**Background**
Rehabilitation clinics treat people who can still move their legs but tire or lack strength when they walk and climb stairs. They need a walking exoskeleton for the lower limbs that adds torque at both hips and both knees and otherwise follows the wearer. No help is wanted at the ankles. The wearer, of about 70 kg, carries his own weight and keeps his own balance.

**Goals**
- At each hip and knee: 12.5 N m continuous, 17.7 N m peak, 480°/s.
- Hip flexion from 15° back to 90° forward, knee 0 to 95°.
- Free movement of 20° outward and 10° inward at the hip, 10° of leg rotation each way, and 30° each way at the ankle.
- Little drag when no help is asked for.
- One stop control that takes the power off the legs and leaves them free to move.
- One hour of walking on a charge.

**Constraints**
- Volume: 30 a year.
- Mass: at most 15 kg, with shoes.
- Standing straight, no wider than 620 mm, and no more than 120 mm deep behind the wearer's back.
- Walking with the feet's centres 120 mm apart must stay possible.
- Fits 360 to 410 mm from hip to knee and 400 to 450 mm from knee to ankle, with a thigh girth of about 500 mm and a calf girth of about 410 mm. Shoe size is 270, extra wide.
- Nothing over the shoulders, since patients wear a fall-arrest harness there.
- No tether. The clinics' chargers serve 22.2 V nominal supplies.
- Used indoors, over clothes.

# The design

**What the torque does to the wearer**

I start with the forces, because torque at a joint reaches the leg only as pushes on the limb. I hold the thigh 166 mm below the hip axis at the shortest setting, and the calf 175 mm below the knee. One hip at its peak pushes the thigh with 17.7/0.166 = 107 N, and one knee pushes the calf with 17.7/0.175 = 101 N.

The hard case is a straight leg extending at both joints. If the foot takes no share, the thigh must react (17.7 + 101 × 0.525)/0.166 = 427 N. I carry that figure through the structure.

The trunk takes the reaction. Both hips at peak tip the frame with 2 × 107 × 0.395 = 84 N m about belt height. A 74 mm belt alone would bear that on its edges, with more than 84/0.074 = 1,100 N. So I add a firm pad 134 mm below the belt, which brings it to 630 N. For the other direction, a 4 mm aluminium band inside the belt reaches forward onto the hip bones.

**A drive that lies along the leg**

At the widest hip setting the drive's mounting face is 218 mm from the middle. The 620 mm limit therefore leaves 92 mm a side. A 200 W motor is 30 mm across and 72.5 mm long with its encoder. Standing on the joint axis above a 19 mm gear case and under a 2 mm cover, it already needs 93.5 mm, before any second gear stage. So the motor lies lengthwise and a worm turns the corner. The drive is then 63.5 mm thick.

The ratio is 3 × 10 × 95/15 = 190: a spur pair, a two-start worm, and a last spur pair of module 0.8. Module 1 would make the last wheel about 96 mm across and the housing wider still. The motor's 93 mNm gives 17.7 N m before friction, and I count on 12.5 after it. At 16,600 rpm the joint turns at 524°/s. For the peak, the driver raises the current from 7 to 13 A for a second.

Many worms lock. Mine has a lead angle of atan(8.1/(π × 10.2)) = 14°, so a greased bronze wheel can push it back. That matters for drag and for the stop, and it is why there is no brake.

A spring in series hides the gear friction and measures torque by its twist. At the joint it would have to hold 17.7 N m. Between worm wheel and last pinion it sees only 17.7 × 15/95 = 2.8 N m. Flat wire of 3.6 × 2.2 mm in 8.5 coils gives 1.78 N m/rad, so the peak winds it 90°. Plain bending is 2,800/4.75 = 590 MPa, and about 640 with the curvature, in peened spring steel. One encoder on the motor and one on the joint shaft read the twist.

The joint shaft runs in a 6805 and a 6902 bearing, 28 mm apart, good for a tilting moment of 63 N m. The hard case asks for 427 × 0.121 − 101 × 0.109 = 41.

All four joints use this drive. The hip drive hangs on the pelvic side and does not swing. The knee drive forms the lower end of the thigh, because on the shank it would swing further from the hip.

**Hinges, links and the room between the legs**

Abduction turns on a 12 mm pin behind each hip, rotation on a 10 mm shoulder screw. The abduction pin passes the leg's whole reaction through two 6201 bearings 24 mm apart. One hip at peak loads each with 107 × 0.317/0.024 = 1,410 N. With the knee at its peak too, it is (427 × 0.317 − 101 × 0.676)/0.024 = 2,800 N with the leg plumb. With the straight leg 34° ahead, the net push of 326 N acts square to the 182 mm between bearings and hip axis, and the load is (17.7 + 326 × 0.182)/0.024 = 3,200 N. The 125 mm between abduction and rotation axes add a sideways load to that. The smaller 6001 has a static rating of only 2,360 N, and even the 6201's, about 3,050, falls short. Beside the motor drivers the rear beam has room for just 1.5 mm of wall round this bearing. The wall bears 3,200/(2 × 1.5 × 10) = 107 MPa before any stress peaks, so I make that beam of 7075.

Thigh and shank links are 7075 bars 8 mm thick, with holes every 10 mm. Two screws hold every setting, so the length cannot creep as it might in a friction clamp. The thigh sets from 350 to 420 mm and the shank from 395 to 455. Below the shank link a 6 mm steel strut cranks 39 mm inward to the ankle. A 4 mm steel stirrup goes down into the trainer and under the foot.

Each cuff is a printed shell with a 46 × 5 mm aluminium band bonded inside, so that metal and not nylon takes the push to the link. With hip and knee at their peaks the thigh band reaches about 280 MPa through its countersunk holes. 6061 would yield there, so this band is 7075, which yields at about 470 and can still be bent cold to a radius of 15 times its thickness. The shells open to the front and close with a strap. With the legs plumb the thigh cuffs stand 53 mm apart.

**Pack, cables and stop**

Electronics stand about 67 mm deep on the back plate, which also takes heat from the four motor drivers. A 44 mm battery behind them would bring the depth to about 140 mm with the pads. It goes above them under its own hood. The battery is 22.2 V and 178 Wh. Four motors at 7 A make 28 A. The fuse is rated 30 A, but a blade fuse should carry only about 75% of that for long, and four peaks could draw 4 × 13 = 52 A. Fuse and relay must be uprated for both; the model still has the 30 A parts.

A latching button opens the motor relay and leaves the logic alive. When the motors return current and lift the supply to 25.9 V, it goes into a 6.8 ohm resistor. Air bladders under heel and forefoot tell the controller which leg carries weight.

One socket on each side of the pack feeds a leg. The knee's cable hangs in a 440 mm loop between its ties at hip and thigh, so the hip can flex fully. The sole cable has a bow for the shank's adjustment.

**Making 30, and putting them together**

Thirty a year means 120 drives, too few to repay injection moulds or casting dies. Housings, beams and links are milled, shafts turned, gears hobbed and hardened. The worm set is bought as a matched pair. Covers and cuffs are printed in PA12, so they can curve freely, but the covers need inserts for their screws. Plates are laser-cut and soft goods are cut flat.

Each drive is closed and shimmed on the bench: joint shaft, pinion, lid, worm, motor, then spring. Legs are built next, then the pack is filled, then legs, plugs and covers go on. Three screws free a drive cover for service.

**Check against the brief**

- Torque, one joint of a leg at a time: met by calculation at the 17.7 N m peak. The structure and the current also allow 12.5 N m, but whether the motor stays cool enough under its closed cover to hold that continuously is to be tested.
- Hip and knee of one leg extending together: **missed** at the peak. The abduction bearings see at least 3,200 N against their 3,050, so they must stand further apart or be stronger, which isn't drawn yet. The thigh band's 280 MPa is below its yield of about 470, but fatigue at its countersinks has still to be worked out, and the band thickened if it falls short. Before release the lower pad's comfort test must cover both peaks in both legs at once, 2 × (427 × 0.395 − 101 × 0.754)/0.134 = 1,380 N. All four joints together also need the stronger fuse and relay, even at the continuous torque. Until then the controller must cap the sum.
- Speed: to be tested. The 524°/s holds at 24 V; the battery's nominal voltage gives about 524 × 22.2/24 = 485°/s, before losses in driver and cable. **Missed** at the rated torque once the battery runs down below that. Before release the motor needs a winding fast enough for 480°/s at the battery's lowest working voltage, and everything from battery to motor must carry its higher current. Neither change is in the model yet: it still has the present motors and parts that feed them.
- Movement: met. Hip 20° back and 104° forward, knee 106°, abduction 25° out and, with the other leg moved aside, 15° in, rotation 15° and ankle 46° each way.
- Drag, and free legs after a stop: to be tested. The button does cut the motor supply.
- One hour: to be tested. The battery allows an average of 178 W.
- Mass: met by estimate at 13.5 kg, still to be weighed.
- Width: met, 549 mm, and 563 at the widest setting. Depth: met, 109 mm.
- Feet 120 mm apart: met. The cuffs pass by about 22 mm, or 9 with the narrowest hips, the longest thigh and the shortest shank.
- Leg lengths: met at both ends. Girths: met, with loops of about 515 and 425 mm that the straps draw in. The shoe is a bought trainer of the stated size.
- Indoors, over clothes: met. The loops leave 15 mm of girth for trousers, and no rain seal is needed.
- Shoulders free, no tether, 22.2 V: met. Thirty a year: met, since no piece that I have made needs a mould.

Weak spots remain. Holding the exoskeleton's own leg out level, without the wearer's, asks an estimated 13.8 N m of the hip, above the continuous torque, so it can be held only briefly. Even the 630 N that the hips alone put on the lower pad needs a comfort test. The spring gives 14° at the joint under peak torque, which softens the response; I accept that for the torque signal and low drag.

design.py (build123d, millimetres) builds the pieces and their assembly, and ends with product, the parts list, where each made piece names the folder of its shop programs. Its other words: bodies: what moves as one, the first standing still; joins: how the copies of a body hold; joints: a tree, each at 0 in the pose drawn; stops: copies that meet at the end of a range; couples: gears, screws, belts and cables; order: each copy with the way it comes from, and how far; show: about six seconds of the product at work; yearly: how many are made in a year; spec: the ratings, loads, sizes and flows of such a product; drives: what moves each axis; balances: it walks, flies, swims or balances; harnesses: wires and cables with their ends, holds and runs, cut to length; tolerances: datums, sizes and fits that matter, by piece. Part 1 of 4:

FILE: design.py
"""ANGELEGS walking aid: series elastic drives at both hips and knees, passive hip hinges and ankles, and a back pack."""
from functools import cache
from math import acos, asin, atan2, cos, degrees, hypot, pi, radians, sin, sqrt, tan

from build123d import *


# ---- Skeleton. X is forward and Y to the wearer's left; pairs are (right, left).
SIDES = (-1, 1)
BACK_X, PACK_Z = -97, 964.2  # the back plate's rear face, the middle of the pack's lower box
ABDUCTION_Y, ABDUCTION_UP = 75, 18
ROTATION_Y = 200  # with the feet 100 apart, the thigh cuffs pass each other by 15
HIP_AHEAD, HIP_DROP, HIP_SLANT = 108, 151, 38
THIGH, SHANK, ANKLE_HEIGHT = 350, 425, 95
ABDUCTION_RANGE, ROTATION_RANGE = (-15, 25), (-15, 15)
HIP_RANGE, KNEE_RANGE, ANKLE_RANGE = (-20, 104), (0, 106), (-46, 46)
POSE_ABDUCTION, POSE_ROTATION = (-2, -1), (-11, 3)
POSE_HIP, POSE_KNEE, POSE_ANKLE = (28.5, -6), (32.5, 27.5), (4, 20.4)

# ---- Drive. X runs from the joint axis to the motor
LEAD_IN, PRESS, PLAY, SEAT, END_FLOAT = 0.4, 0.02, 0.04, 0.01, 0.15
OUTPUT_MODULE, WHEEL_TEETH, PINION_TEETH, PINION_SHIFT = 0.8, 95, 15, 0.3
WORM_MODULE, WORM_STARTS, WORM_WHEEL_TEETH, WORM_D, WORM_LEAD, WORM_LENGTH = 1.25, 2, 20, 10.2, 8.1, 16
SPUR_MODULE, SPUR_TEETH, MOTOR_TEETH, SPUR_WIDTH, SPUR_BORE, BOND_GAP = 0.5, 54, 18, 5, 4, 0.03
SPUR_FLAT, SPUR_PILOT, SPUR_LEAD_IN = 1.5, 2.9, 0.7  # the spur wheel sits on a 4 mm D-shaft, 3.5 across the flat
OUTPUT_BACKLASH, WORM_BACKLASH, SPUR_BACKLASH = 0.04, 0.12, 0.03
WORM_TIP_D, WORM_ROOT_D, WORM_NECK_D, WORM_ROOT_GAP, WORM_FLANK = WORM_D + 2 * WORM_MODULE, 7.1, 6.9, 0.95, 20.5
PINION_X = OUTPUT_MODULE * (WHEEL_TEETH + PINION_TEETH) / 2
WORM_Y, WORM_Z = -SPUR_MODULE * (SPUR_TEETH + MOTOR_TEETH) / 2, 26
BEARINGS = {"6805": (25, 37, 7), "6902": (15, 28, 7), "688": (8, 16, 5), "695": (5, 13, 4), "6201": (12, 32, 10)}  # bore, outside, width
# Each bearing is pressed onto its shaft by the inner ring, and its outer ring slides into the housing
BORES = {number: outside + SEAT for number, (_, outside, _) in BEARINGS.items()}  # H7
JOURNALS = {"6805": 25.009, "6902": 15.009, "688": 8.009, "695": 5.006}  # m5
HOUSING_R, HOUSING_HALF, HOUSING_END, ROOM_R, WALL_R = 45.5, 38.5, 65.5, 39.3, 42.4
SEAT_Z, TAIL_T, FLOOR_Z, RIB_Z, SPLIT_Z = 1, 5, 6, 9.5, 16
LID_Z, LID_BOSS_Z, SHELF_Z, BLOCK_Z = 19, 22, 30.5, 33.5
TOWER, TOWER_Z, LID_BEARING_Z = (38, 34), 37.5, 29  # the joint's bearings stand 28 apart, and bear a tilting moment of 63 N m
TAIL = [(117, HOUSING_HALF), (134, 17), (134, 8), (147, 8)]
WHEEL_Z, PINION_Z = (7, 15), (6.5, 15.5)
WORM_WHEEL_D, WORM_WHEEL_WIDTH, WORM_CASE_D, SEAL_D, SEAL_T, SEAL_GRIP = 29.3, 7, 31, 37, 0.5, 0.3
WHEEL_BORE, WHEEL_RIM_D, KEY, KEY_FLOOR, KEY_Z, KEYSEAT = 22, 67, 6, 8, 11.5, 7  # DIN 6885 key, 6 x 6
FLANGE_D, FLANGE_Z, FLANGE_CIRCLE, FLANGE_SINK, SHAFT_BORE = 54, -4.5, 45, 0.5, 11
WORM_BEARING_X = (29, HOUSING_END - BEARINGS["695"][2] - END_FLOAT)
RETAINER_T, SPUR_X, MOUNT_POCKET, MOTOR_X = 1, HOUSING_END + 1.5, 6, HOUSING_END + 10
MOTOR_D, MOTOR_LENGTH, MOTOR_PILOT, MOTOR_SHAFT, MOTOR_CIRCLE, MOTOR_OUTLET = 30, 64, 14, 5, 22, 46.5
SPRING_W, SPRING_T, SPRING_D, SPRING_COILS, SPRING_PITCH = 3.6, 2.2, 36, 8.5, 2.4  # flat wire wound on edge, 1.78 N m/rad
SPRING_BEND_R, SPRING_BEND, SPRING_LEG, SPRING_Z, SPRING_EDGE_R = 10, 110, 14, 34.3, 0.3
SPRING_TOP = SPRING_Z + SPRING_COILS * SPRING_PITCH + SPRING_T
HUB_D, HUB_NECK_D, HUB_NECK_Z, HUB_PIN_D, HUB_TOP = 29, 20, 32, 2.5, SPRING_TOP + 2.5
# The worm wheel's thrust passes through the sleeve to the pinned upper hub. Shims, chosen at assembly, keep the wheel on the worm's centre plane
WHEEL_SHIM, PINION_SHIM = (8, 10, 0.7), (13, 16, 0.1)  # bore, outside and thickness
UPPER_HUB_Z, SLEEVE_FLOAT = SPRING_TOP - 5, 0.1
SLEEVE_Z = (SPRING_Z + 4, UPPER_HUB_Z - SLEEVE_FLOAT - WHEEL_SHIM[2])
CAP_Z, PINION_SEAT_Z = LID_BEARING_Z + BEARINGS["6902"][2], SPLIT_Z + BEARINGS["688"][2]
THREAD_Z, MAGNET_Z, ENCODER_Z = CAP_Z - 15, CAP_Z + 1.5, CAP_Z + 6
BOARD_T, DRIVE_BOARD, DRIVE_BOARD_AT, DRIVE_BOARD_HOLES = 1.6, (40, 25), (MOTOR_X + 22, 25.8, 9), [(-16.5, 0), (1, 0)]
CONNECTOR_PEGS = [(15.4, -5.35), (15.4, 5.35)]  # Micro-Fit 3.0, twelve poles
# The pads meet the link at both ends of the joint's range; thicker pads shorten it for a stiffer wearer
STOP_ANGLES = {"hip": (93.5, 85.5), "knee": (24.4, 130.4)}  # in front of and behind the drive's long axis, drawn on past the joint
STOP_PIN_D, STOP_PAD_D = 4, 9
GUARD_R, GUARD_WALL, GUARD_T, LINK_BORE = 49, 1.5, 2, 24


def polar(radius, angle):
    return radius * cos(radians(angle)), radius * sin(radians(angle))


def both(points):
    """The points and their mirror images across X."""
    return [(x, s * y) for x, y in points for s in SIDES]


def across(points):
    """The points and their mirror images across Y."""
    return [(s * x, y) for x, y in points for s in SIDES]


LID_SCREWS = both([polar(WALL_R, 125), (34, 34.5)])
LID_DOWELS = [(-WALL_R, 0), polar(WALL_R, 68)]
STOP_HOLES = both([polar(WALL_R, 180 - a) for a in sorted({*STOP_ANGLES["hip"], *STOP_ANGLES["knee"]})])
TAIL_SCREWS, TAIL_DOWELS = [(84, 0), (102, 0), (120, 0)], [(93, 0), (111, 0)]
COVER_SCREWS, COVER_TAIL_SCREW, CLIP_SCREWS = both([(44, 34)]), (116, 31), [(98, 33), (106, 33)]
SADDLE_SCREWS, SADDLE_AT, SADDLE_T = [(122.5, 19.5), (122.5, 26.5)], (147, 26, 14.5), 3.5
FLANGE_SCREWS = [polar(FLANGE_CIRCLE / 2, a) for a in range(0, 360, 60)]
FLANGE_DOWELS = [polar(FLANGE_CIRCLE / 2, a) for a in (90, 270)]
GUARD_SCREWS = [polar(FLANGE_CIRCLE / 2, a) for a in (30, 210)]
HUB_PINS = [polar(7.5, a - SPRING_BEND) for a in (90, 270)]
ENCODER_SCREWS = across([(16, 0)])
MOTOR_SCREWS = [polar(MOTOR_CIRCLE / 2, a) for a in (0, 120, 240)]
MOUNT_SCREWS, MOUNT_DOWELS = [(-35.3, -5.5), (20, -5.5)], [(-35.8, 1), (20, 1)]  # from the motor's axis
LID_DOWEL_D, MOUNT_DOWEL_D, LINK_DOWEL_D = 3, 2, 4
DOWEL_SLIP = 0.02  # lid, motor mount, links and hip brackets are reamed oversize, and slip over their dowels
DOWEL_POSITION = 0.03  # the diameter of the zone in which a dowel hole's axis lies

# ---- Drive cover
COVER_WALL, COVER_SHOULDER, COVER_EDGE_R, BOSS_X, BOSS_TOP_R, BOSS_TOP = 2, 44, 8, 103, 23, 63.5
COVER_GAP = 0.6  # between a printed cover and what it must not touch
COVER_PLAN = [(10, -41), (151, -41), (151, 11), (138, 19), (122, 41), (10, 41)]
# height, radius of the dome, angle at which it leaves for the ridge, half width of the ridge, radius of the boss
COVER_LEVELS = [(0, 48.5, 52, 33, 31), (10, 48.5, 52, 33, 31), (20, 48.5, 52, 33, 31), (31, 47.5, 52, 32.5, 31), (41, 44.5, 54, 31.5, 30.5),
                (49.5, 39, 58, 29.5, 29.5), (55.5, 32, 64, 26.5, 28), (59.5, 24, 72, 22, 26.5), (62, 15, 82, 16.5, 24)]

# ---- Leg links, in the drive's frame
LINK_T, LINK_Z, LINK_HEAD_R, THIGH_W, SHANK_W, STEP = 8, -9, 30, 30, 26, 10
UPPER_LINK_LENGTH, KNOB_DOWN, LOCK_SCREW_DOWN, LENGTH_HOLES = 168, 90, 130, range(50, 161, STEP)  # the thigh sets from 350 to 420
LOWER_LINK_X, RAIL_X, RAIL_H = (74, 308), (205, 298), 3
GUIDE_SCREWS, GUIDE_AT, GUIDE_ANGLE = both([(161, 9)]), (163, 40, 14), 42
CLIP_AT, CLIP_ANGLE, CLIP_T = (104, 55, 12), -20, 7
SHANK_LINK_LENGTH, STRUT_TOP, STRUT_SCREWS = 236, 138, [(-150, 0), (-220, 0)]
STRUT_HOLES = STRUT_SCREWS + [(STRUT_SCREWS[0][0] - k * STEP, 0) for k in (2, 5)]
STRUT_TRAVEL = 3 * STEP  # each way: the shank sets from 395 to 455
STRUT_W, STRUT_T, STRUT_Z, STRUT_BEND_R = 16, 6, -3, 12
STRUT_KNEE, STRUT_RUN, STRUT_CRANK, EYE_R = 284, 112, 39, 12
TRANSDUCER_DOWN, TRANSDUCER_SCREWS = 256, across([(8, 0)])
TIE_MOUNT_X, TIE_MOUNT_Y = (111, 93, -80, -185), 8  # two on the thigh link, one each on shank link and strut
STIRRUP_T, STIRRUP_R, STIRRUP_HALF, JOGGLE, JOGGLE_ANGLE, FOOT_IN = 4, 6, (12.5, 17), 12, 45, 54
ANKLE_D, ANKLE_BUSH_D, ANKLE_FLANGE_D, ANKLE_WASHER, ANKLE_RECESS, ANKLE_PLAY = 12, 14, 20, (24, 1.5), 1.5, 0.15  # ISO 3547 bush, ISO 6525 washer
ANKLE_SHIM = (6, 12, 0.3)  # DIN 988, under the pin's foot; 0 to 0.7, chosen to suit the strut's plate
ANKLE_STOP_R, ANKLE_STOP_Z = 13.3, -3.5
ANKLE_PAD_H, ANKLE_PAD_T, HEEL_PAD_T = 27, 6, 2

# ---- Cuffs: inner radius, centre behind the link, reach of the inner arm past the centre, height along the link
CUFFS = {"thigh": (75, 33, 51, 184), "calf": (62, 28, 36, -175)}
CUFF_H, CUFF_T, CUFF_SEAT, CUFF_PAD_T, CUFF_SCREW_PITCH = 58, 7, 3.5, 5, 30
CUFF_BLOCK_W, CUFF_BLOCK_T, CUFF_BEVEL, CUFF_TUNNEL, CUFF_RIVET_BACK = 58, 9, 7, 4.5, 13
CUFF_EDGE_R = 2
CUFF_BAND_W, CUFF_BAND_T, CUFF_BAND_ARC, CUFF_SPACER_W, GLUE_LINE = 46, 5, 135, 21, 0.1
DOUBLER, STRAP_PLATE, RIVET_HEAD = (-22, 8), (20, 34, 1), (7.5, 1)  # from the rivet; length, width, thickness; DIN 7338
STRAP_W, STRAP_T, STRAP_RISE, STRAP_TAB, TAB_T = 44, 2, 56, 26, 5
HOOK_W, STRAP_FRONT, STRAP_LAP = 38, 70, 60  # the strap lies on the hooks along its straight front and so many degrees beyond

# ---- Foot, from the floor under the ankle
SHOE_HEEL, SHOE_TOE, SOLE_TOP, FOOTBED_Z = -62, 233, 30, 22
SOLE_PLAN = [(0, 0), (0.03, 0.55), (0.12, 0.88), (0.25, 0.93), (0.42, 0.93), (0.6, 0.98), (0.72, 1), (0.86, 0.82), (0.96, 0.44), (1, 0)]
SOLE_HALF, SOLE_GROOVE, SEAM = 52, (18, 20), 1
# Side views of the panels that are sewn over the upper: heel counter, collar and toe cap
UPPER_PANELS = [[(-70, 20), (16, 20), (-4, 48), (-70, 62)], [(-70, 65), (-2, 51), (20, 20), (34, 20), (54, 84), (28, 104), (-70, 104)],
                [(128, 20), (245, 20), (245, 80), (200, 80), (190, 54), (158, 52)]]
# heel x and z, toe x and z, half width behind and in front
UPPER_LEVELS = [(-58, 20, 229, 28, 45.5, 48), (-59, 38, 227, 54, 46, 48), (-58, 54, 203, 70, 46, 44), (-56, 69, 152, 78, 46, 40),
                (-53, 84, 104, 98, 43, 37), (-51, 99, 62, 126, 38, 34)]
FOOT_PLATE_T, INSOLE_T, LINER_T, FOOT_PLAN = 1, 5, 2, (-50, 170, 36)
FOOT_PLATE_X, FOOT_PLATE_W = (-40, 88), 50
FOOT_SCREWS, BLADDERS, BLADDER_D = [(0, -12), (0, 0), (0, 12)], [(-22, 0), (118, 0)], 30
ELBOW_AT, HOSE_D, BARB_D, BARB_H, HOSE_PITCH = (-22, -22), 3, 2, 5, 4
RISER_W, RISER_Y, RISER_TOP = 7, -39, 54

# ---- Pelvic frame
ARM_T, ARM_HALF, ARM_LENGTH, BUSH_FLANGE = 8, 24, 90, 1
HINGE_D, BUSH_D, BUSH_FLANGE_D, HINGE_PLAY = 10, 12, 18, 0.2
ARM_HUB_D, ARM_HUB_Z, ARM_TAIL, ABDUCTION_D = 24, (-5, 9), 33, BEARINGS["6201"][0]  # the hub's bearings stand 24 apart
ARM_STOP_D, ARM_STOP_PASS_D, ARM_STOP_LENGTH, STOP_PIN_R = 8, 8.3, 30, 24
BEAM_T, BEAM_PAD, BEAM_SCREWS, SACRAL_PAD_T = 21.5, 40, across([(32, -8), (32, 12)]), 5
REAR_BEAM_W, REAR_BEAM_T, REAR_BOSS_T, BEARING_PASS_D, BEARING_SHOULDER_D = 35, 6, 11.5, 33, 24  # the rear beam passes the motor drivers by 0.5
SLIDE_LENGTH, SLIDE_SCREWS = 83, both([(56, 15), (81, 15)])
SLIDE_CORNER_R = 15  # the upper inner corner passes the pack in full abduction at the narrowest setting
KNUCKLE, KNUCKLE_Y, FORK_Y, FORK_TIP = 22, (-46, 10), (-59, 25), 8
FORK_GAP = KNUCKLE / 2 * (cos(radians(ROTATION_RANGE[1])) + sin(radians(ROTATION_RANGE[1])))
BELT_W, BELT_T, BELT_R, BELT_FLAT, BELT_SIDE, BELT_Z, BELT_DIP = 74, 4, 100, 62, 12, PACK_Z + 96, 11
BELT_SCREWS, BUCKLE_RIVETS, BUCKLE_GAP, BELT_PAD_T = across(both([(48, 20)])), across(both([(36, 22)])), 52, 8
BELT_SPACER = (4.3, 10, BELT_T)  # bore, outside and length
PELVIC_BAND_W, PELVIC_BAND_T, PELVIC_HORN = (64, 34), 4, 20  # wide behind and at the horns, which reach so many degrees past the flanks
LOWER_PAD, LOWER_PAD_Y = (170, 44, 27), -38

# ---- Pack. X is to the wearer's right, Y up and Z rearward from the back plate.
PACK_W, PACK_H, PACK_D, PACK_R, PACK_WALL, BACK_T = 200, 120, 78, 11, 2.5, 4
HOOD_H, HOOD_W, HOOD_D = 78, (178, 148), (64, 54)
EAR_H, EAR_REACH, EAR_D = 52, 110, 17
SOCKET_Y, SOCKET_Z, SOCKET_HALF, NOTCH_R = 11, 23.9, 26.5, 10
FILLER_SCREWS, FILLER_FOOT_T = [(92.5, SOCKET_Y + s * 22) for s in SIDES], 4
SOCKET_LOCKS = across([(89.7, SOCKET_Y + s * 23.55) for s in SIDES])  # D-sub 25
PACK_SCREWS, HOOD_SCREWS = across([(92, -52), (92, 52)]), across([(80, 76), (72, 116)])
POWER_BOARD, INTERFACE_BOARD, INERTIAL_BOARD = (190, 106), (104, 96), (36, 26)
COLUMNS, EDGE_POSTS, STACK = across([(43.5, -42), (43.5, 42)]), across([(90, -24), (76, 47)]), (16, 22, 11)
POWER_Z, INTERFACE_Z, CONTROLLER_Z = STACK[0], sum(STACK[:2]) + BOARD_T, sum(STACK) + 2 * BOARD_T
DRIVERS, DRIVER_SIZE, DRIVER_ROWS = across([(67, -25), (20, -25)]), (36, 50), 21
DRIVER_SCREWS, THERMAL_PAD_T = across([(14, 0)]), 0.5
STACKER_Y, SPACER_STUDS = (-24, 20), (BACK_T, 6, 6)
FUSE_AT, BATTERY_PLUG_AT = (65.5, -22), (77, -22)  # ATO holder and four-pole Mega-Fit
BATTERY, BATTERY_Y, TRAY_T, TRAY_W, TRAY_SCREWS = (130, 77, 44), 57, 1.5, 76, across([(18, 45)])  # 21700 cells, 6 x 2, over their protection board
HOOP_Y, HOOP_W, HOOP_FOOT, HOOP_SCREWS, BATTERY_PAD_T = 92, 20, 8.5, across([(73.6, 0)]), 2
BATTERY_Z = 0.7 * BATTERY_PAD_T  # the foam under and over the battery is squeezed by 30%
INERTIAL_HOLES, INERTIAL_RISE = across([(14, 8)]), 4
RESISTOR, RESISTOR_AT, RESISTOR_HOLE, RESISTOR_LEADS = (15.8, 20.7, 5), (47, 29), 5.3, across([(5.08, -18.4)])  # TO-247, from its screw
PANEL_BOARD, PANEL_AT, PANEL_GAP, PANEL_SCREWS = (56, 20), (-14, 42), 6, across([(23.5, 0)])
PANEL_LAMPS, PANEL_KEYS = [(x, 6) for x in (-16, -10.5, -5, 0.5, 9, 16)], across([(14.5, -4)])
STOP_BUTTON_AT, SWITCH_AT, JACK_AT = (32, 48), (-27, 60), (-68, 55)
TURRET_D, TURRET_H = 32, 20  # puts the stop button's mushroom 5 beyond the leg plug

UP = (Align.CENTER, Align.CENTER, Align.MIN)
DOWN = (Align.CENTER, Align.CENTER, Align.MAX)
CLEARANCE = {2: 2.4, 2.5: 2.9, 3: 3.4, 4: 4.5, 5: 5.5, 6: 6.6}


# ---- Features that many pieces share

def level(z):
    return Plane.XY.offset(z)


def holes(points, d, mouth, bottom, lead=0.0, plane=Plane.XY):
    """Holes along the plane's Z from mouth to bottom, with a 45 degree lead-in at the mouth."""
    way = 1 if bottom > mouth else -1
    with Locations(*[plane.location * Pos(x, y, mouth) * Rot(90 - 90 * way, 0, 0) for x, y in points]):
        Cylinder(d / 2, abs(bottom - mouth), align=UP, mode=Mode.SUBTRACT)
        if lead:
            Cone(d / 2 + lead, d / 2, lead, align=UP, mode=Mode.SUBTRACT)


def sunk_holes(points, thread, mouth, bottom, plane=Plane.XY, sink=0.0):
    """Clearance holes, countersunk for ISO 10642 heads that lie flush, or so much deeper."""
    holes(points, CLEARANCE[thread], mouth, bottom, (2.24 * thread - CLEARANCE[thread]) / 2 + sink, plane)


def posts(points, d, z0, z1):
    with Locations(*[(x, y, z0) for x, y in points]):
        Cylinder(d / 2, z1 - z0, align=UP)


def block(x, y, z, mode=Mode.ADD):
    """A box between the limits x, y and z."""
    with Locations((sum(x) / 2, sum(y) / 2, sum(z) / 2)):
        Box(abs(x[1] - x[0]), abs(y[1] - y[0]), abs(z[1] - z[0]), mode=mode)


def outline(points, radius=0.0, plane=Plane.XY):
    """A polygon with rounded corners: one radius for all, or one for each."""
    radii = radius if isinstance(radius, (list, tuple)) else [radius] * len(points)
    area = sum(a[0] * b[1] - a[1] * b[0] for a, b in zip(points, [*points[1:], points[0]]))
    with BuildSketch(plane) as sketch:
        Polygon(*(points if area > 0 else points[::-1]), align=None)
        for point, r in zip(points, radii):
            if r:
                fillet(sketch.vertices().sort_by_distance((*point, 0))[0], r)
    return sketch.sketch


def step_points(start, steps, lead=0.3):
    """(radius, z) along a shaft of (diameter, end) steps, chamfered at both ends and where a seat begins."""
    points, z, sizes = [], start, [0, *[d for d, _ in steps], 0]
    for (d, end), before, after in zip(steps, sizes, sizes[2:]):
        broken = [end - z > 1.2 and d - other > 3 * lead for other in (before, after)]
        points += [(d / 2 - lead, z), (d / 2, z + lead)] if broken[0] else [(d / 2, z)]
        points += [(d / 2, end - lead), (d / 2 - lead, end)] if broken[1] else [(d / 2, end)]
        z = end
    return points


def shaft_section(start, steps, lead=0.3):
    return outline([(0, start), *step_points(start, steps, lead), (0, steps[-1][1])], plane=Plane.XZ)


def tip_diameter(module, teeth, shift=0.0):
    return module * (teeth + 2 + 2 * shift)


def gear_outline(module, teeth, backlash, shift=0.0, z=0.0):
    """Involute teeth of 20 degrees, one of them on +X. They reach a little past the blank, which gives their tips."""
    pitch_r, pressure = module * teeth / 2, radians(20)
    base_r, tip_r = pitch_r * cos(pressure), tip_diameter(module, teeth, shift) / 2 + 0.05
    root_r = tip_r - 0.05 - 2.25 * module
    half = (pi / 2 + 2 * shift * tan(pressure)) / teeth - backlash / 2 / pitch_r + tan(pressure) - pressure
    first_r = max(base_r, root_r)
    radii = [first_r + (tip_r - first_r) * (k / 4) ** 1.5 for k in range(5)]
    flank = [(r, degrees(half - tan(acos(base_r / r)) + acos(base_r / r))) for r in radii]
    edges = []
    for k in range(teeth):
        mid, foot = 360 * k / teeth, flank[0][1]
        rising, falling = [[Vector(polar(r, mid + s * a)) for r, a in flank] for s in SIDES]
        roots = [Vector(polar(root_r, mid + a)) for a in (-foot, foot, 360 / teeth - foot)]
        edges += [Edge.make_spline(rising), Edge.make_line(rising[-1], falling[-1]), Edge.make_spline(falling[::-1]), Edge.make_line(*roots[1:])]
        if base_r > root_r:
            edges += [Edge.make_line(roots[0], rising[0]), Edge.make_line(falling[0], roots[1])]
    return Pos(0, 0, z) * Face(Wire(edges))


def smooth_ring(half, plane):
    """A closed smooth outline through the points of its one half, which begin and end on X."""
    points = [*half, *[(x, -y) for x, y in half[-2:0:-1]]]
    curve = Edge.make_spline([plane.from_local_coords(p) for p in points], periodic=True, parameters=list(range(len(points) + 1)))
    return Face(Wire([curve]))


def band_section(start, heading, moves, thickness, plane=Plane.XY):
    """The section of a bent strip. Its right face follows moves: a length, or (inner radius, angle to the left)."""
    at, edges = Vector(start), []
    left = lambda angle: Vector(polar(1, angle + 90))
    edges.append(Edge.make_line(at, at + left(heading) * thickness))
    for move in moves:
        if isinstance(move, tuple):
            radius, angle = move
            reach = radius + thickness if angle > 0 else -radius
            centre = at + left(heading) * reach
            edges += [Edge.make_three_point_arc(*[centre - left(heading + angle * f) * r for f in (0, 0.5, 1)]) for r in (reach, reach - thickness)]
            heading += angle
            at = centre - left(heading) * reach
        else:
            end = at + Vector(polar(move, heading))
            edges += [Edge.make_line(at + left(heading) * t, end + left(heading) * t) for t in (0, thickness)]
            at = end
    edges.append(Edge.make_line(at, at + left(heading) * thickness))
    return plane * Face(Wire(edges))


def webbing(path, width, height):
    """A strip that stands on edge along a path; height(x, y) gives the height of its middle. The width is a size, or such a function too."""
    (x, y), heading, moves, thickness = path
    stations = [Pos(x, y) * Rot(0, 0, heading)]
    for move in moves:
        if isinstance(move, tuple):
            count, reach = round(move[1] / 10), move[0] + thickness
            step = Pos(0, reach) * Rot(0, 0, move[1] / count) * Pos(0, -reach)
        else:
            count = round(move / 12)
            step = Pos(move / count, 0)
        for _ in range(count):
            stations.append(stations[-1] * step)
    stations = [stations[0] * Pos(-12, 0), *stations, stations[-1] * Pos(12, 0)]
    sections = []
    for at in stations:
        x, y, _ = at.position
        half = (width(x, y) if callable(width) else width) / 2
        sections.append(Pos(0, 0, height(x, y)) * at * outline([(-2, -half), (thickness + 2, -half), (thickness + 2, half), (-2, half)], plane=Plane.YZ))
    loft(sections)
    extrude(band_section(*path), 100, both=True, mode=Mode.INTERSECT)


def ease(x, start, end):
    """Rises smoothly from 0 at the start to 1 at the end."""
    return (1 - cos(pi * min(max((x - start) / (end - start), 0), 1))) / 2


def mirrored(piece, plane=Plane.XZ):
    with BuildPart() as part:
        add(piece.mirror(plane))
    return part.part


# ---- Covers

@cache
def cover_body(wall):
    """The drive cover's outer shape, or with a wall the room inside it."""
    sections = []
    for z, dome, leave, ridge, boss in COVER_LEVELS:
        steep = min(max((z - 25) / 35, 0), 0.98)
        inward, lower = wall * (1 - steep ** 2) ** 0.5, wall * steep if z else wall
        half = [polar(dome - inward, 180 - (180 - leave) * k / 7) for k in range(8)]
        start = half[-1][0]
        half += [(start + (BOSS_X - start) * f, ridge + (boss - ridge) * g - inward) for f, g in ((0.24, 0), (0.52, 0.25), (0.79, 0.75))]
        half += [(BOSS_X + x, y) for x, y in (polar(boss - inward, a) for a in (90, 60, 30, 0))]
        sections.append(smooth_ring(half, level(z - lower)))
    with BuildPart() as part:
        with BuildSketch(level(-wall)):
            add(outline(COVER_PLAN, [0, 18, 10, 3, 16, 0]))
            if wall:
                offset(amount=-wall, kind=Kind.INTERSECTION)
        extrude(amount=COVER_SHOULDER)
        fillet([e for e in part.faces().sort_by(Axis.Z)[-1].edges() if e.center().X > 20], COVER_EDGE_R - wall)
        loft(sections)
    return part.part


@cache
def make_right_drive_cover():
    tail = (COVER_TAIL_SCREW[0], -COVER_TAIL_SCREW[1])
    with BuildPart() as part:
        add(cover_body(0))
        with Locations((BOSS_X, 0, COVER_LEVELS[-1][0])):
            Cone(BOSS_TOP_R + 0.5, BOSS_TOP_R - 2, BOSS_TOP - COVER_LEVELS[-1][0], align=UP)
        add(cover_body(COVER_WALL), mode=Mode.SUBTRACT)
        split(bisect_by=level(COVER_GAP))
        # Screw bosses with seats for M3 inserts
        for (x, y), z in [*[(at, LID_Z) for at in COVER_SCREWS], (tail, TAIL_T)]:
            posts([(x, y)], 8, z, z + 11)
            block((x - 3, x + 3), (y, 40 * y / abs(y)), (z, z + 11))
            holes([(x, y)], 4, z, z + 8)
        # Cable notch
        extrude(outline([(19, -6), (36, -6), (36, 23), (19, 23)], 5, Plane.YZ.offset(118)), 25, mode=Mode.SUBTRACT)
    return part.part


def make_left_drive_cover():
    return mirrored(make_right_drive_cover())


def pack_body(wall):
    with BuildPart() as part:
        with Locations((0, 0, -wall)):
            Box(PACK_W - 2 * wall, PACK_H - 2 * wall, PACK_D, align=UP)
        fillet([e for e in part.edges() if e.center().Z > 1], PACK_R - wall)
    return part.part


def socket_notch(gap, depth):
    """Seen from the side, with the cover's corners rounded at its mouth."""
    half = SOCKET_HALF + COVER_GAP + NOTCH_R
    with BuildSketch(Plane.YZ) as sketch:
        with Locations((SOCKET_Y, 0)):
            Rectangle(2 * half, NOTCH_R - 2, align=(Align.CENTER, Align.MIN))
        with Locations(*[(SOCKET_Y + s * half, NOTCH_R - 2) for s in SIDES]):
            Circle(NOTCH_R + COVER_GAP - gap, mode=Mode.SUBTRACT)
        with Locations((SOCKET_Y, NOTCH_R - 2)):
            Rectangle(2 * (SOCKET_HALF + gap), depth - NOTCH_R + 2, align=(Align.CENTER, Align.MIN))
    return sketch.sketch


PANEL_SEAT = Plane((PACK_WALL + PANEL_GAP - PACK_W / 2, *PANEL_AT), x_dir=(0, 1, 0), z_dir=(1, 0, 0))  # inside the pack's left wall


def make_pack_cover():
    left_wall = Plane.YZ.offset(-PACK_W / 2)
    with BuildPart() as part:
        add(pack_body(0))
        add(pack_body(PACK_WALL), mode=Mode.SUBTRACT)
        # Notches for the leg sockets
        extrude(socket_notch(COVER_GAP, 2 * SOCKET_Z - POWER_Z - BOARD_T + COVER_GAP), PACK_W, both=True, mode=Mode.SUBTRACT)
        # The way up to the battery, vents, screw bosses and panel holes
        block((-76, 76), (50, 70), (-1, 57), Mode.SUBTRACT)
        for x in range(-42, 43, 12):
            block((x - 1.5, x + 1.5), (-70, -50), (24, 60), Mode.SUBTRACT)
        posts(PACK_SCREWS, 11, 0, 12)
        holes(PACK_SCREWS, 4, 0, 8)
        with BuildSketch(left_wall):
            with Locations(STOP_BUTTON_AT):
                Circle(TURRET_D / 2)
        extrude(amount=-TURRET_H)
        holes([STOP_BUTTON_AT], TURRET_D - 2 * PACK_WALL, 5, PACK_WALL - TURRET_H, plane=left_wall)
        holes([STOP_BUTTON_AT], 16.2, -TURRET_H, 0, plane=left_wall)
        holes([SWITCH_AT], 6.2, 0, 5, plane=left_wall)
        holes([JACK_AT], 8.2, 0, -5, plane=Plane.XZ.offset(PACK_H / 2))
        # Bosses for the panel board, and holes for its lamps and keys
        with BuildSketch(PANEL_SEAT):
            with Locations(*PANEL_SCREWS):
                Circle(4)
        extrude(amount=-PANEL_GAP)
        holes(PANEL_SCREWS, 4, 0, -PANEL_GAP, plane=PANEL_SEAT)
        holes(PANEL_LAMPS, 3.5, 0, -PANEL_GAP - PACK_WALL, plane=PANEL_SEAT)
        holes(PANEL_KEYS, 4.2, 0, -PANEL_GAP - PACK_WALL, plane=PANEL_SEAT)
    return part.part


def make_socket_filler():
    """Closes the cover's notch between the back plate and the leg socket."""
    with BuildPart() as part:
        extrude(Pos(PACK_W / 2, 0) * socket_notch(0, POWER_Z + BOARD_T - COVER_GAP), PACK_WALL, dir=(-1, 0, 0))
        # Feet
        posts(FILLER_SCREWS, 8, 0, FILLER_FOOT_T)
        for x, y in FILLER_SCREWS:
            block((x, PACK_W / 2), (y - 4, y + 4), (0, FILLER_FOOT_T))
        holes(FILLER_SCREWS, CLEARANCE[3], FILLER_FOOT_T, 0)
    return part.part


def hood_body(wall):
    """Z is rearward from the back plate, Y up from the top of the lower box."""
    with BuildPart() as part:
        loft([outline([(wall - w / 2, -wall), (w / 2 - wall, -wall), (w / 2 - wall, d - wall), (wall - w / 2, d - wall)], plane=Plane.XZ.offset(wall - y))
              for w, d, y in zip(HOOD_W, HOOD_D, (0, HOOD_H))])
        fillet([e for e in part.edges() if e.center().Z > 1 and e.center().Y > 1], PACK_R - wall)
    return part.part


def make_battery_hood():
    ear_y = BELT_Z - PACK_Z - PACK_H / 2
    screws = [(x, y - PACK_H / 2) for x, y in HOOD_SCREWS]
    with BuildPart() as part:
        add(hood_body(0))
        # Ears that back the belt: an upright barrel between two ribs
        with BuildSketch():
            with Locations((0, ear_y)):
                RectangleRounded(2 * EAR_REACH, EAR_H, 4)
        extrude(amount=6)
        for y in (ear_y - EAR_H / 2 + 4, ear_y + EAR_H / 2 - 8):
            extrude(outline([(-EAR_REACH, 3), (EAR_REACH, 3), (EAR_REACH, EAR_D + 3), (-EAR_REACH, EAR_D + 3)], [2, 2, 9, 9], Plane.XZ.offset(-y)), -4)
        with BuildSketch(Plane.XZ.offset(-ear_y)):
            with Locations(*across([(EAR_REACH - EAR_D / 2 - 1.5, EAR_D / 2 + 1.5)])):
                Circle(EAR_D / 2)
        extrude(amount=EAR_H / 2 - 6, both=True)
        add(hood_body(PACK_WALL), mode=Mode.SUBTRACT)
        split(bisect_by=Plane.ZX.offset(COVER_GAP))
        # Vent slot
        with BuildSketch(Plane.YZ.offset(70)):
            with Locations((10, 42)):
                SlotOverall(12, 4)
        extrude(amount=25, mode=Mode.SUBTRACT)
        # Screw bosses, and ribs over the battery
        posts(screws, 10, 0, 12)
        holes(screws, 4, 0, 8)
        for x in (-35, 35):
            block((x - 1.5, x + 1.5), (BATTERY_Y + BATTERY[1] - PACK_H / 2 + COVER_GAP, HOOD_H - 1), (0, 36))
    return part.part


# ---- Belt, cuffs and straps

BELT_MOVES = [BELT_FLAT - BUCKLE_GAP / 2, (BELT_R - BELT_T, 90), BELT_SIDE, (BELT_R - BELT_T, 90), 2 * BELT_FLAT,
              (BELT_R - BELT_T, 90), BELT_SIDE, (BELT_R - BELT_T, 90), BELT_FLAT - BUCKLE_GAP / 2]
BELT_DEPTH = 2 * BELT_R + BELT_SIDE
BELT_PATH = ((BELT_DEPTH, BUCKLE_GAP / 2), 90, BELT_MOVES, BELT_T)
BELT_FALL = BELT_DEPTH * tan(radians(BELT_DIP))
BELT_PAD_R = BELT_R - BELT_T - PELVIC_BAND_T - BELT_PAD_T


def belt_lining(radius, thickness, horn):
    """The path of a layer inside the belt, from so many degrees ahead of one flank round the back to the other."""
    x, y = polar(radius + thickness, 90 - horn)
    half = [(radius, horn), BELT_SIDE, (radius, 90)]
    return (BELT_R + BELT_SIDE + x, BELT_FLAT + y), 180 - horn, [*half, 2 * BELT_FLAT, *half[::-1]], thickness


PELVIC_BAND_PATH = belt_lining(BELT_PAD_R + BELT_PAD_T, PELVIC_BAND_T, PELVIC_HORN)
BELT_PAD_PATH = belt_lining(BELT_PAD_R, BELT_PAD_T, PELVIC_HORN + 10)


def belt_height(x, _):
    """The belt is cut to dip from the small of the back to the buckle."""
    return -BELT_FALL * x / BELT_DEPTH


def key_holes():
    """A hexagon key reaches the hood's screws through belt, band and pad."""
    for y, z in HOOD_SCREWS:
        centre = (BELT_R, BELT_FLAT * y / abs(y), PACK_Z + z - BELT_Z)
        angle = degrees(asin((y - centre[1]) / ((BELT_R + BELT_PAD_R) / 2)))
        holes([(0, 0)], 6, BELT_R + 1, BELT_PAD_R - 1, plane=Plane(centre, z_dir=(*polar(1, 180 - angle), 0)))


def make_waist_belt():
    with BuildPart() as part:
        webbing(BELT_PATH, BELT_W, belt_height)
        # All holes
        key_holes()
        holes(BELT_SCREWS, BELT_SPACER[1] + 0.2, 0, BELT_T, plane=Plane.YZ)
        holes(raised(BUCKLE_RIVETS, -BELT_FALL), 4.2, BELT_DEPTH, BELT_DEPTH - BELT_T, plane=Plane.YZ)
    return part.part


def make_pelvic_band():
    """Stiffens the belt and is screwed to the back plate. When the drives tip the frame forward, its horns bear on the hip bones, 140 ahead of the plate."""
    back, horn = PELVIC_BAND_W
    with BuildPart() as part:
        webbing(PELVIC_BAND_PATH, lambda x, _: back + (horn - back) * ease(x, 10, 150), belt_height)
        fillet([e for e in part.edges() if e.center().X > PELVIC_BAND_PATH[0][0] - 2 and e.length < 2 * PELVIC_BAND_T], 8)
        with BuildSketch(Plane.YZ):
            RectangleRounded(70, 40, 8)
        extrude(amount=BELT_T + PELVIC_BAND_T, mode=Mode.SUBTRACT)
        key_holes()
        sunk_holes(BELT_SCREWS, 4, BELT_T + PELVIC_BAND_T, BELT_T, Plane.YZ)
    return part.part


def make_belt_pad():
    with BuildPart() as part:
        webbing(BELT_PAD_PATH, BELT_W - 4, belt_height)
        key_holes()
        holes(BELT_SCREWS, 10, 0, BELT_R - BELT_PAD_R, plane=Plane.YZ)
    return part.part


def make_buckle():
    """An end of the belt is riveted into the mouth of each half. One half bears the ladder strap and the other the ratchet, drawn at its tightest."""
    with BuildPart() as part:
        with BuildSketch(Plane.YZ.offset(-BELT_T - 2)):
            RectangleRounded(BUCKLE_GAP + 36, BELT_W + 12, 6)
        extrude(amount=BELT_T + 7)
        chamfer(part.faces().sort_by(Axis.X)[-1].edges(), 2)
        holes(both([(0, BELT_W / 2 + 12)]), 30, 8, -8, plane=Plane.YZ)
        for s in SIDES:
            block((-BELT_T, 0), (s * BUCKLE_GAP / 2, s * 50), (-BELT_W / 2 - 0.5, BELT_W / 2 + 0.5), Mode.SUBTRACT)
        holes(BUCKLE_RIVETS, 4.2, 8, -8, plane=Plane.YZ)
        block((5, 8), (-42, 62), (-11, 11))
        for y in range(-20, 60, 4):
            block((7, 8), (y, y + 2), (-8, 8), Mode.SUBTRACT)
        extrude(outline([(5, 2), (15, 2), (19, 14), (13, 42), (5, 42)], [0, 3, 6, 3, 0]), 15, both=True)
    return part.part


def make_sacral_pad():
    with BuildPart() as part:
        with BuildSketch():
            SlotOverall(2 * (ABDUCTION_Y + ARM_HALF), 2 * ARM_HALF)
        extrude(amount=SACRAL_PAD_T)
    return part.part


def make_lower_pad():
    """Firm EVA foam on the foot of the back plate, 134 under the belt. It bears on the sacrum when the drives tip the frame backward."""
    with BuildPart() as part:
        with BuildSketch():
            RectangleRounded(*LOWER_PAD[:2], 12)
        extrude(amount=LOWER_PAD[2])
    return part.part


def strap_corner(limb):
    return CUFFS[limb][0] + (CUFF_T - STRAP_FRONT) / 2


def hook_path(limb):
    """A tongue of hook-faced webbing, from the front of the limb to the rivet in the cuff's inner arm."""
    radius, behind, reach, _ = CUFFS[limb]
    corner = strap_corner(limb)
    return (behind + 15 + corner, corner - radius - CUFF_T), 90, [STRAP_FRONT, (corner - STRAP_T, 90), behind + 15 - reach + CUFF_RIVET_BACK - DOUBLER[0]], STRAP_T


def cuff_band_path(limb):
    """From the link round the back of the limb."""
    radius, behind, _, _ = CUFFS[limb]
    return (behind + 13, -radius), 180, [behind + 13, (radius, -CUFF_BAND_ARC)], CUFF_BAND_T


def cuff(limb):
    """A band that is open to the front (+X), about the limb's axis; the link lies on its -Y side."""
    radius, behind, reach, _ = CUFFS[limb]
    outer = radius + CUFF_T
    with BuildPart() as part:
        extrude(band_section((reach, outer), 180, [reach, (radius, 180), behind + 15], CUFF_T), CUFF_H / 2, both=True)
        fillet([e for e in part.edges().filter_by(Axis.Y) if e.center().Y > 0 and e.center().X > reach - 1], 18)
        fillet([e for e in part.edges().filter_by(Axis.Y) if e.center().Y < 0 and e.center().X > behind], 4)
        fillet([e for e in part.edges().filter_by(GeomType.CIRCLE) if e.radius > outer - 1], CUFF_EDGE_R)
        # The block at the back, with a tunnel for the strap; its bevels keep the two cuffs apart behind the bent knee
        with BuildSketch():
            with Locations((-outer, 0)):
                RectangleRounded(2 * CUFF_BLOCK_T, CUFF_BLOCK_W, 4)
            Circle(radius + 1, mode=Mode.SUBTRACT)
        extrude(amount=CUFF_H / 2, both=True)
        with BuildSketch(Plane.XZ):
            with Locations(*both([(-outer - CUFF_BLOCK_T, CUFF_H / 2)])):
                RegularPolygon(CUFF_BEVEL, 4)
        extrude(amount=CUFF_BLOCK_W, both=True, mode=Mode.SUBTRACT)
        extrude(band_section((0, outer + CUFF_TUNNEL), 180, [(outer, 180)], CUFF_TUNNEL), STRAP_W / 2 + 1, both=True, mode=Mode.SUBTRACT)
        # The groove along the inner arm, the hole in which the rivet's head is sunk, and the frame round the spacer
        extrude(band_section((reach - 26, outer + 1), 180, [reach - 26, (outer - 1.2, 30)], 2.2), 2, both=True, mode=Mode.SUBTRACT)
        holes([(reach - CUFF_RIVET_BACK, 0)], 4.2, -outer, -radius, plane=Plane.XZ)
        holes([(reach - CUFF_RIVET_BACK, 0)], RIVET_HEAD[0] + 0.7, -outer, RIVET_HEAD[1] - outer, plane=Plane.XZ)
        block((behind - 13, behind + 13), (0.5 - outer - CUFF_SEAT, 1 - outer), (3 - CUFF_H / 2, CUFF_H / 2 - 3))
        # The band's channel, the spacer's window and the doubler's pocket
        channel = band_section((behind + 16, 1 - radius), 180, [behind + 16, (radius - 1, -CUFF_BAND_ARC - 7)], 1 + CUFF_BAND_T + GLUE_LINE)
        extrude(channel, CUFF_BAND_W / 2 + 0.3, both=True, mode=Mode.SUBTRACT)
        with Locations((behind, -outer)):
            Box(CUFF_SPACER_W + COVER_GAP, 2 * CUFF_T, CUFF_BAND_W + COVER_GAP, mode=Mode.SUBTRACT)
        with Locations((reach - CUFF_RIVET_BACK + DOUBLER[1], radius)):
            Box(DOUBLER[1] - DOUBLER[0] + COVER_GAP, 2 * STRAP_T, HOOK_W + COVER_GAP, align=(Align.MAX, Align.CENTER, Align.CENTER), mode=Mode.SUBTRACT)
    return part.part


def cuff_band(limb):
    """Bonded into the cuff under the pad, it takes the limb's push to the link."""
    radius, behind, _, _ = CUFFS[limb]
    with BuildPart() as part:
        extrude(band_section(*cuff_band_path(limb)), CUFF_BAND_W / 2, both=True)
        sunk_holes(both([(behind, CUFF_SCREW_PITCH / 2)]), 5, radius, radius + CUFF_BAND_T, Plane.XZ)
    return part.part


CUFF_SPACER_T = CUFF_T + CUFF_SEAT - CUFF_BAND_T


def make_cuff_spacer():
    """Between band and link, so that the screws clamp metal only."""
    with BuildPart() as part:
        with BuildSketch():
            RectangleRounded(CUFF_SPACER_W, CUFF_BAND_W, 2)
        extrude(amount=CUFF_SPACER_T)
        holes(both([(0, CUFF_SCREW_PITCH / 2)]), CLEARANCE[5], CUFF_SPACER_T, 0)
    return part.part


def make_tape_doubler():
    """Box-stitched to the hook tape's end. It lies in the cuff's pocket and pulls on its front wall, which spares the rivet's hole."""
    with BuildPart() as part:
        block(DOUBLER, (-HOOK_W / 2, HOOK_W / 2), (0, STRAP_T))
        holes([(0, 0)], 4.2, STRAP_T, 0)
    return part.part


def make_strap_plate():
    """Under the rivet, it clamps the doubled tape across its width."""
    with BuildPart() as part:
        with BuildSketch():
            RectangleRounded(*STRAP_PLATE[:2], 5)
        extrude(amount=STRAP_PLATE[2])
        holes([(0, 0)], 4.2, STRAP_PLATE[2], 0)
    return part.part


def hook_tape(limb):
    radius, _, reach, _ = CUFFS[limb]
    with BuildPart() as part:
        extrude(band_section(*hook_path(limb)), HOOK_W / 2, both=True)
        holes([(reach - CUFF_RIVET_BACK, 0)], 4.2, -radius, STRAP_T - radius, plane=Plane.XZ)
    return part.part


def cuff_pad_path(limb):
    """It covers the strap plate and its rivet, and slopes down onto the cuff behind them."""
    radius, behind, reach, _ = CUFFS[limb]
    rise, bend, slope = STRAP_T + STRAP_PLATE[2], 10, 35
    spare = radius - CUFF_PAD_T - bend
    ramp = (spare - polar(spare, slope)[0] - rise) / sin(radians(slope))
    flat = reach - 1 + polar(spare, slope)[1] - polar(ramp, slope)[0]
    return (reach - 1, radius - rise), 180, [flat, (bend, slope), ramp, (radius - CUFF_PAD_T, 180 - slope), behind + 15], CUFF_PAD_T


def cuff_pad(limb):
    with BuildPart() as part:
        extrude(band_section(*cuff_pad_path(limb)), CUFF_H / 2 - 3, both=True)
        fillet([e for e in part.edges().filter_by(Axis.Y) if e.center().Y > 0 and e.center().X > 0], 15)
    return part.part


def tab_angle(limb):
    return degrees((CUFF_BLOCK_W / 2 + STRAP_TAB) / (CUFFS[limb][0] + CUFF_T))


def strap_path(limb):
    """From the tab, through the block, along the outer arm and round the front of the limb, where it lies on the hook tape and peels off it."""
    radius, behind, _, _ = CUFFS[limb]
    outer, tab, corner = radius + CUFF_T, tab_angle(limb), strap_corner(limb)
    return polar(outer + STRAP_T, 180 - tab), 270 - tab, [(outer, 90 + tab), behind + 15, (corner, 90), STRAP_FRONT, (corner, STRAP_LAP)], STRAP_T


def tab_path(limb):
    """On the strap's fixed end, up to the side of the block."""
    outer, tab = CUFFS[limb][0] + CUFF_T, tab_angle(limb)
    mouth = degrees(asin((CUFF_BLOCK_W / 2 + STRAP_T) / (outer + CUFF_TUNNEL)))
    return polar(outer + STRAP_T + TAB_T, 180 - tab), 270 - tab, [(outer + STRAP_T, tab - mouth), STRAP_T], TAB_T


def round_tip(limb):
    start, heading, _, _ = strap_path(limb)
    with BuildSketch(Plane((*start, 0), x_dir=(*polar(1, heading + 2), 0), z_dir=(*polar(1, heading - 88), 0))) as sketch:
        with Locations((8, 0)):
            Rectangle(20, 2 * STRAP_W)
        with Locations((40.5, 0)):
            RectangleRounded(80, STRAP_W + 0.2, 17, mode=Mode.SUBTRACT)
    return sketch.sketch


@cache
def strap(limb):
    radius, behind, _, _ = CUFFS[limb]
    with BuildPart() as part:
        # On the link's side it climbs over the cuff's seat, and comes down again in front
        webbing(strap_path(limb), STRAP_W, lambda x, y: STRAP_RISE * (y < 0) * ease(x, behind - 72, behind - 4) * ease(x + y + radius, behind + 2 * radius - STRAP_FRONT / 2, behind))
        extrude(round_tip(limb), 8, both=True, mode=Mode.SUBTRACT)
    return part.part


def strap_tab(limb):
    """Sewn onto the strap's fixed end, and too thick to pass the tunnel."""
    with BuildPart() as part:
        extrude(band_section(*tab_path(limb)), STRAP_W / 2, both=True)
        extrude(round_tip(limb), 8, both=True, mode=Mode.SUBTRACT)
    return part.part


def make_thigh_cuff():
    return cuff("thigh")


def make_calf_cuff():
    return cuff("calf")


def make_thigh_band():
    return cuff_band("thigh")


def make_calf_band():
    return cuff_band("calf")


def make_thigh_pad():
    return cuff_pad("thigh")


def make_calf_pad():
    return cuff_pad("calf")


def make_thigh_hook_tape():
    return hook_tape("thigh")

def make_calf_hook_tape():
    return hook_tape("calf")


def make_thigh_strap_tab():
    return strap_tab("thigh")


def make_calf_strap_tab():
    return strap_tab("calf")


def make_right_thigh_strap():
    return strap("thigh")


def make_left_thigh_strap():
    return mirrored(strap("thigh"), Plane.XY)


def make_right_calf_strap():
    return strap("calf")


def make_left_calf_strap():
    return mirrored(strap("calf"), Plane.XY)


# ---- Foot

STIRRUP_Y = FOOT_IN - JOGGLE  # from the middle of the foot to the stirrup's outer face in the trainer


def foot_outline(heel, toe, half, z):
    return smooth_ring([(heel + (toe - heel) * f, half * g) for f, g in SOLE_PLAN], level(z))


def foot_plate_plan(gap, z):
    with BuildSketch(level(z)) as sketch:
        with Locations((sum(FOOT_PLATE_X) / 2, 0)):
            RectangleRounded(FOOT_PLATE_X[1] - FOOT_PLATE_X[0] + 2 * gap, FOOT_PLATE_W + 2 * gap, 16 + gap)
    return sketch.sketch


def sole_side_view(bottom):
    """Flat under heel and arch, sprung up at the toe."""
    with BuildSketch(Plane.XZ) as sketch:
        with BuildLine():
            Polyline((110, SOLE_TOP), (-80, SOLE_TOP), (-80, bottom), (110, bottom))
            TangentArc((110, bottom), (245, bottom + 24), tangent=(1, 0))
            Line((245, bottom + 24), (245, SOLE_TOP + 18))
            TangentArc((110, SOLE_TOP), (245, SOLE_TOP + 18), tangent=(1, 0))
        make_face()
    return sketch.sketch


def make_trainer_sole():
    with BuildPart() as part:
        extrude(foot_outline(SHOE_HEEL, SHOE_TOE, SOLE_HALF, -5), 60, dir=(0, 0, 1))
        extrude(sole_side_view(0), 60, both=True, mode=Mode.INTERSECT)
        fillet([e for e in part.edges() if e.geom_type != GeomType.LINE and e.center().Z < 22], 5)
        # The groove round the sole's wall
        with BuildPart(mode=Mode.SUBTRACT):
            extrude(sole_side_view(SOLE_GROOVE[0]) - sole_side_view(SOLE_GROOVE[1]), 60, both=True)
            extrude(foot_outline(SHOE_HEEL + SEAM, SHOE_TOE - SEAM, SOLE_HALF - SEAM, -5), 60, dir=(0, 0, 1), mode=Mode.SUBTRACT)
        # The room that the footbed takes
        heel, toe, half = FOOT_PLAN
        extrude(foot_outline(heel - 0.5, toe + 0.5, half + 0.5, FOOTBED_Z + FOOT_PLATE_T), 30, dir=(0, 0, 1), mode=Mode.SUBTRACT)
        extrude(foot_plate_plan(0.5, FOOTBED_Z), FOOT_PLATE_T, mode=Mode.SUBTRACT)
        block((ELBOW_AT[0] - RISER_W / 2 - 0.5, STIRRUP_HALF[1] + 0.5), (-STIRRUP_Y - 0.5, STIRRUP_Y + 0.5), (FOOTBED_Z - STIRRUP_T, SOLE_TOP), Mode.SUBTRACT)
    return part.part


def upper_body(wall):
    plan = [(0, 0), (0.03, 0.56), (0.12, 0.96), (0.25, 1), (0.42, 1), (0.59, 1), (0.74, 0.98), (0.87, 0.8), (0.965, 0.44), (1, 0)]
    sections = []
    for x0, z0, x1, z1, behind, ahead in UPPER_LEVELS:
        heel, toe = Vector(x0 + wall, 0, z0 - wall), Vector(x1 - wall, 0, z1 - wall)
        half = [((toe - heel).length * f, g * (behind + (ahead - behind) * min(max((f - 0.35) / 0.3, 0), 1) - wall)) for f, g in plan]
        sections.append(smooth_ring(half, Plane(heel, x_dir=toe - heel, z_dir=(toe - heel).cross(Vector(0, 1, 0)))))
    with BuildPart() as part:
        loft(sections)
    return part.part


def make_trainer_upper():
    with BuildPart() as part:
        add(upper_body(0))
        with BuildPart():
            for panel in UPPER_PANELS:
                extrude(outline(panel, 3, Plane.XZ), 60, both=True)
            add(upper_body(-SEAM), mode=Mode.INTERSECT)
        # The collar dips under the ankle and rises to the tongue
        with BuildSketch(Plane.XZ):
            with BuildLine():
                Spline((-70, 91), (-46, 88), (-22, 71), (4, 66), (30, 79), (48, 106), (80, 124))
                Polyline((80, 124), (80, 140), (-70, 140), (-70, 91))
            make_face()
        extrude(amount=60, both=True, mode=Mode.SUBTRACT)
        # Two straps over the instep
        with BuildPart():
            with BuildSketch(Plane.XZ):
                with Locations((80, 96), (115, 84)):
                    RectangleRounded(21, 54, 6, rotation=-22)
            extrude(amount=60, both=True)
            add(upper_body(-3), mode=Mode.INTERSECT)
        add(upper_body(3), mode=Mode.SUBTRACT)
        extrude(sole_side_view(-20), 60, both=True, mode=Mode.SUBTRACT)
    return part.part


STIRRUP_DROP = ANKLE_HEIGHT - FOOTBED_Z + STIRRUP_T
JOGGLE_BENDS = polar(2 * STIRRUP_R + STIRRUP_T, JOGGLE_ANGLE)
JOGGLE_SLANT = (JOGGLE - 2 * STIRRUP_R - STIRRUP_T + JOGGLE_BENDS[0]) / sin(radians(JOGGLE_ANGLE))
JOGGLE_END = ANKLE_FLANGE_D / 2 + JOGGLE_BENDS[1] + polar(JOGGLE_SLANT, JOGGLE_ANGLE)[0]
STIRRUP_PATH = ((0, STIRRUP_HALF[0] + 1), -90, [STIRRUP_HALF[0] + 1 + ANKLE_FLANGE_D / 2, (STIRRUP_R, JOGGLE_ANGLE), JOGGLE_SLANT, (STIRRUP_R, -JOGGLE_ANGLE),
                                                STIRRUP_DROP - JOGGLE_END - STIRRUP_R - STIRRUP_T, (STIRRUP_R, 90), 55], STIRRUP_T)
HEEL_PAD_PATH = ((STIRRUP_T, -ANKLE_FLANGE_D / 2), -90, [(STIRRUP_R - HEEL_PAD_T, JOGGLE_ANGLE), JOGGLE_SLANT, (STIRRUP_R + STIRRUP_T, -JOGGLE_ANGLE),
                                                         ANKLE_HEIGHT - JOGGLE_END - SOLE_TOP], HEEL_PAD_T)


def stop_slot(radius, middle, swing, pin_d):
    """An arc whose ends meet a pin after so many degrees each way."""
    half = swing - degrees(HINGE_PLAY / radius)
    with BuildSketch() as sketch:
        SlotArc(Edge.make_circle(radius, start_angle=middle - half, end_angle=middle + half), pin_d + 2 * HINGE_PLAY)
    return sketch.sketch


def make_stirrup():
    """About the ankle axis (Y), on its outer face; the foot lies toward +Y. The joggle keeps it 10 off the ankle bone."""
    head, foot = STIRRUP_HALF
    notch = radians(ANKLE_RANGE[1]) + asin(STOP_PIN_D / 2 / ANKLE_STOP_R)  # the strut's stop pin travels between two horns
    edge = [(head, head / tan(notch)), (head, -35), (foot, -58), (foot, -90)]
    with BuildPart() as part:
        extrude(band_section(*STIRRUP_PATH, Plane.YZ), foot, both=True)
        with BuildSketch(Plane.XZ):
            Circle(ANKLE_STOP_R - STOP_PIN_D / 2 - 0.5)
            add(outline([(0, 0), *edge, *[(-x, z) for x, z in edge[::-1]]], [0, 1, *[0] * 6, 1]))
        extrude(amount=80, both=True, mode=Mode.INTERSECT)
        holes([(0, 0)], CLEARANCE[6], 0, -STIRRUP_T, plane=Plane.XZ)
        holes([(0, 0)], ANKLE_D, 0, -ANKLE_RECESS, plane=Plane.XZ)
        holes([(x, FOOT_IN + y) for x, y in FOOT_SCREWS], 3, -STIRRUP_DROP, STIRRUP_T - STIRRUP_DROP)
    return part.part


def make_ankle_pad():
    """The ankle screw's head lies sunk in it."""
    with BuildPart() as part:
        with BuildSketch():
            with Locations((0, (ANKLE_PAD_H - ANKLE_FLANGE_D) / 2)):
                RectangleRounded(2 * STIRRUP_HALF[0] + 2, ANKLE_PAD_H, 6)
        extrude(amount=ANKLE_PAD_T)
        holes([(0, 0)], 11.5, ANKLE_PAD_T, 0)
    return part.part


def make_heel_pad():
    """Lines the stirrup from the ankle pad down to the footbed."""
    head, foot = STIRRUP_HALF
    edge = [(head + 1, 0), (head + 1, -35), (foot, -55), (foot, -90)]
    with BuildPart() as part:
        extrude(band_section(*HEEL_PAD_PATH, Plane.YZ), foot, both=True)
        extrude(outline([*edge, *[(-x, z) for x, z in edge[::-1]]], plane=Plane.XZ), 80, both=True, mode=Mode.INTERSECT)
    return part.part


def make_foot_plate():
    """A shoe shank under heel and arch. It ends 30 behind the ball of the foot, where the trainer bends."""
    with BuildPart() as part:
        extrude(foot_plate_plan(0, 0), FOOT_PLATE_T)
        holes(FOOT_SCREWS, CLEARANCE[3], FOOT_PLATE_T, 0)
    return part.part


def bladder_plan():
    """The coils under heel and forefoot, and their tails, which join under the heel's outer edge."""
    x, y = ELBOW_AT
    toe = BLADDERS[1][0]
    with BuildSketch() as sketch:
        add(outline([(x - 2, 0), (x - 2, y - 2), (toe + 2, y - 2), (toe + 2, 0), (toe - 2, 0), (toe - 2, y + 2), (x + 2, y + 2), (x + 2, 0)], [0, 0, 7, 0, 0, 3, 0, 0]))
        with Locations(*BLADDERS):
            Circle(BLADDER_D / 2)
        with Locations(ELBOW_AT):
            Rectangle(RISER_W, 6)
    return sketch.sketch


@cache
def make_right_bladders():
    """The soft twin tail runs flat to the trainer's wall and rises behind the stirrup, to couplers above the collar."""
    x, y = ELBOW_AT
    with BuildPart() as part:
        extrude(bladder_plan(), INSOLE_T)
        with Locations(*[(x, y, INSOLE_T) for x, y in BLADDERS]):
            for r in (3, 7, 11):
                Torus(r, 0.8, mode=Mode.SUBTRACT)
        riser = [y - RISER_Y - 1.5 * HOSE_D, (HOSE_D, -90), RISER_TOP - 2 * HOSE_D]
        extrude(band_section((y, HOSE_D), 180, riser, HOSE_D, Plane.YZ.offset(x)), RISER_W / 2, both=True)
        posts([(x + s * HOSE_PITCH / 2, RISER_Y) for s in SIDES], BARB_D, RISER_TOP, RISER_TOP + BARB_H)
    return part.part


def make_left_bladders():
    return mirrored(make_right_bladders())


def make_insole():
    with BuildPart() as part:
        extrude(foot_outline(*FOOT_PLAN, 0), INSOLE_T, dir=(0, 0, 1))
        extrude(bladder_plan(), INSOLE_T, mode=Mode.SUBTRACT)
        block([ELBOW_AT[0] + s * RISER_W / 2 for s in SIDES], (RISER_Y, ELBOW_AT[1]), (0, INSOLE_T), Mode.SUBTRACT)
        holes(FOOT_SCREWS, 7, INSOLE_T, 0)
    return part.part


def make_sock_liner():
    with BuildPart() as part:
        extrude(foot_outline(*FOOT_PLAN, 0), LINER_T, dir=(0, 0, 1))
    return part.part
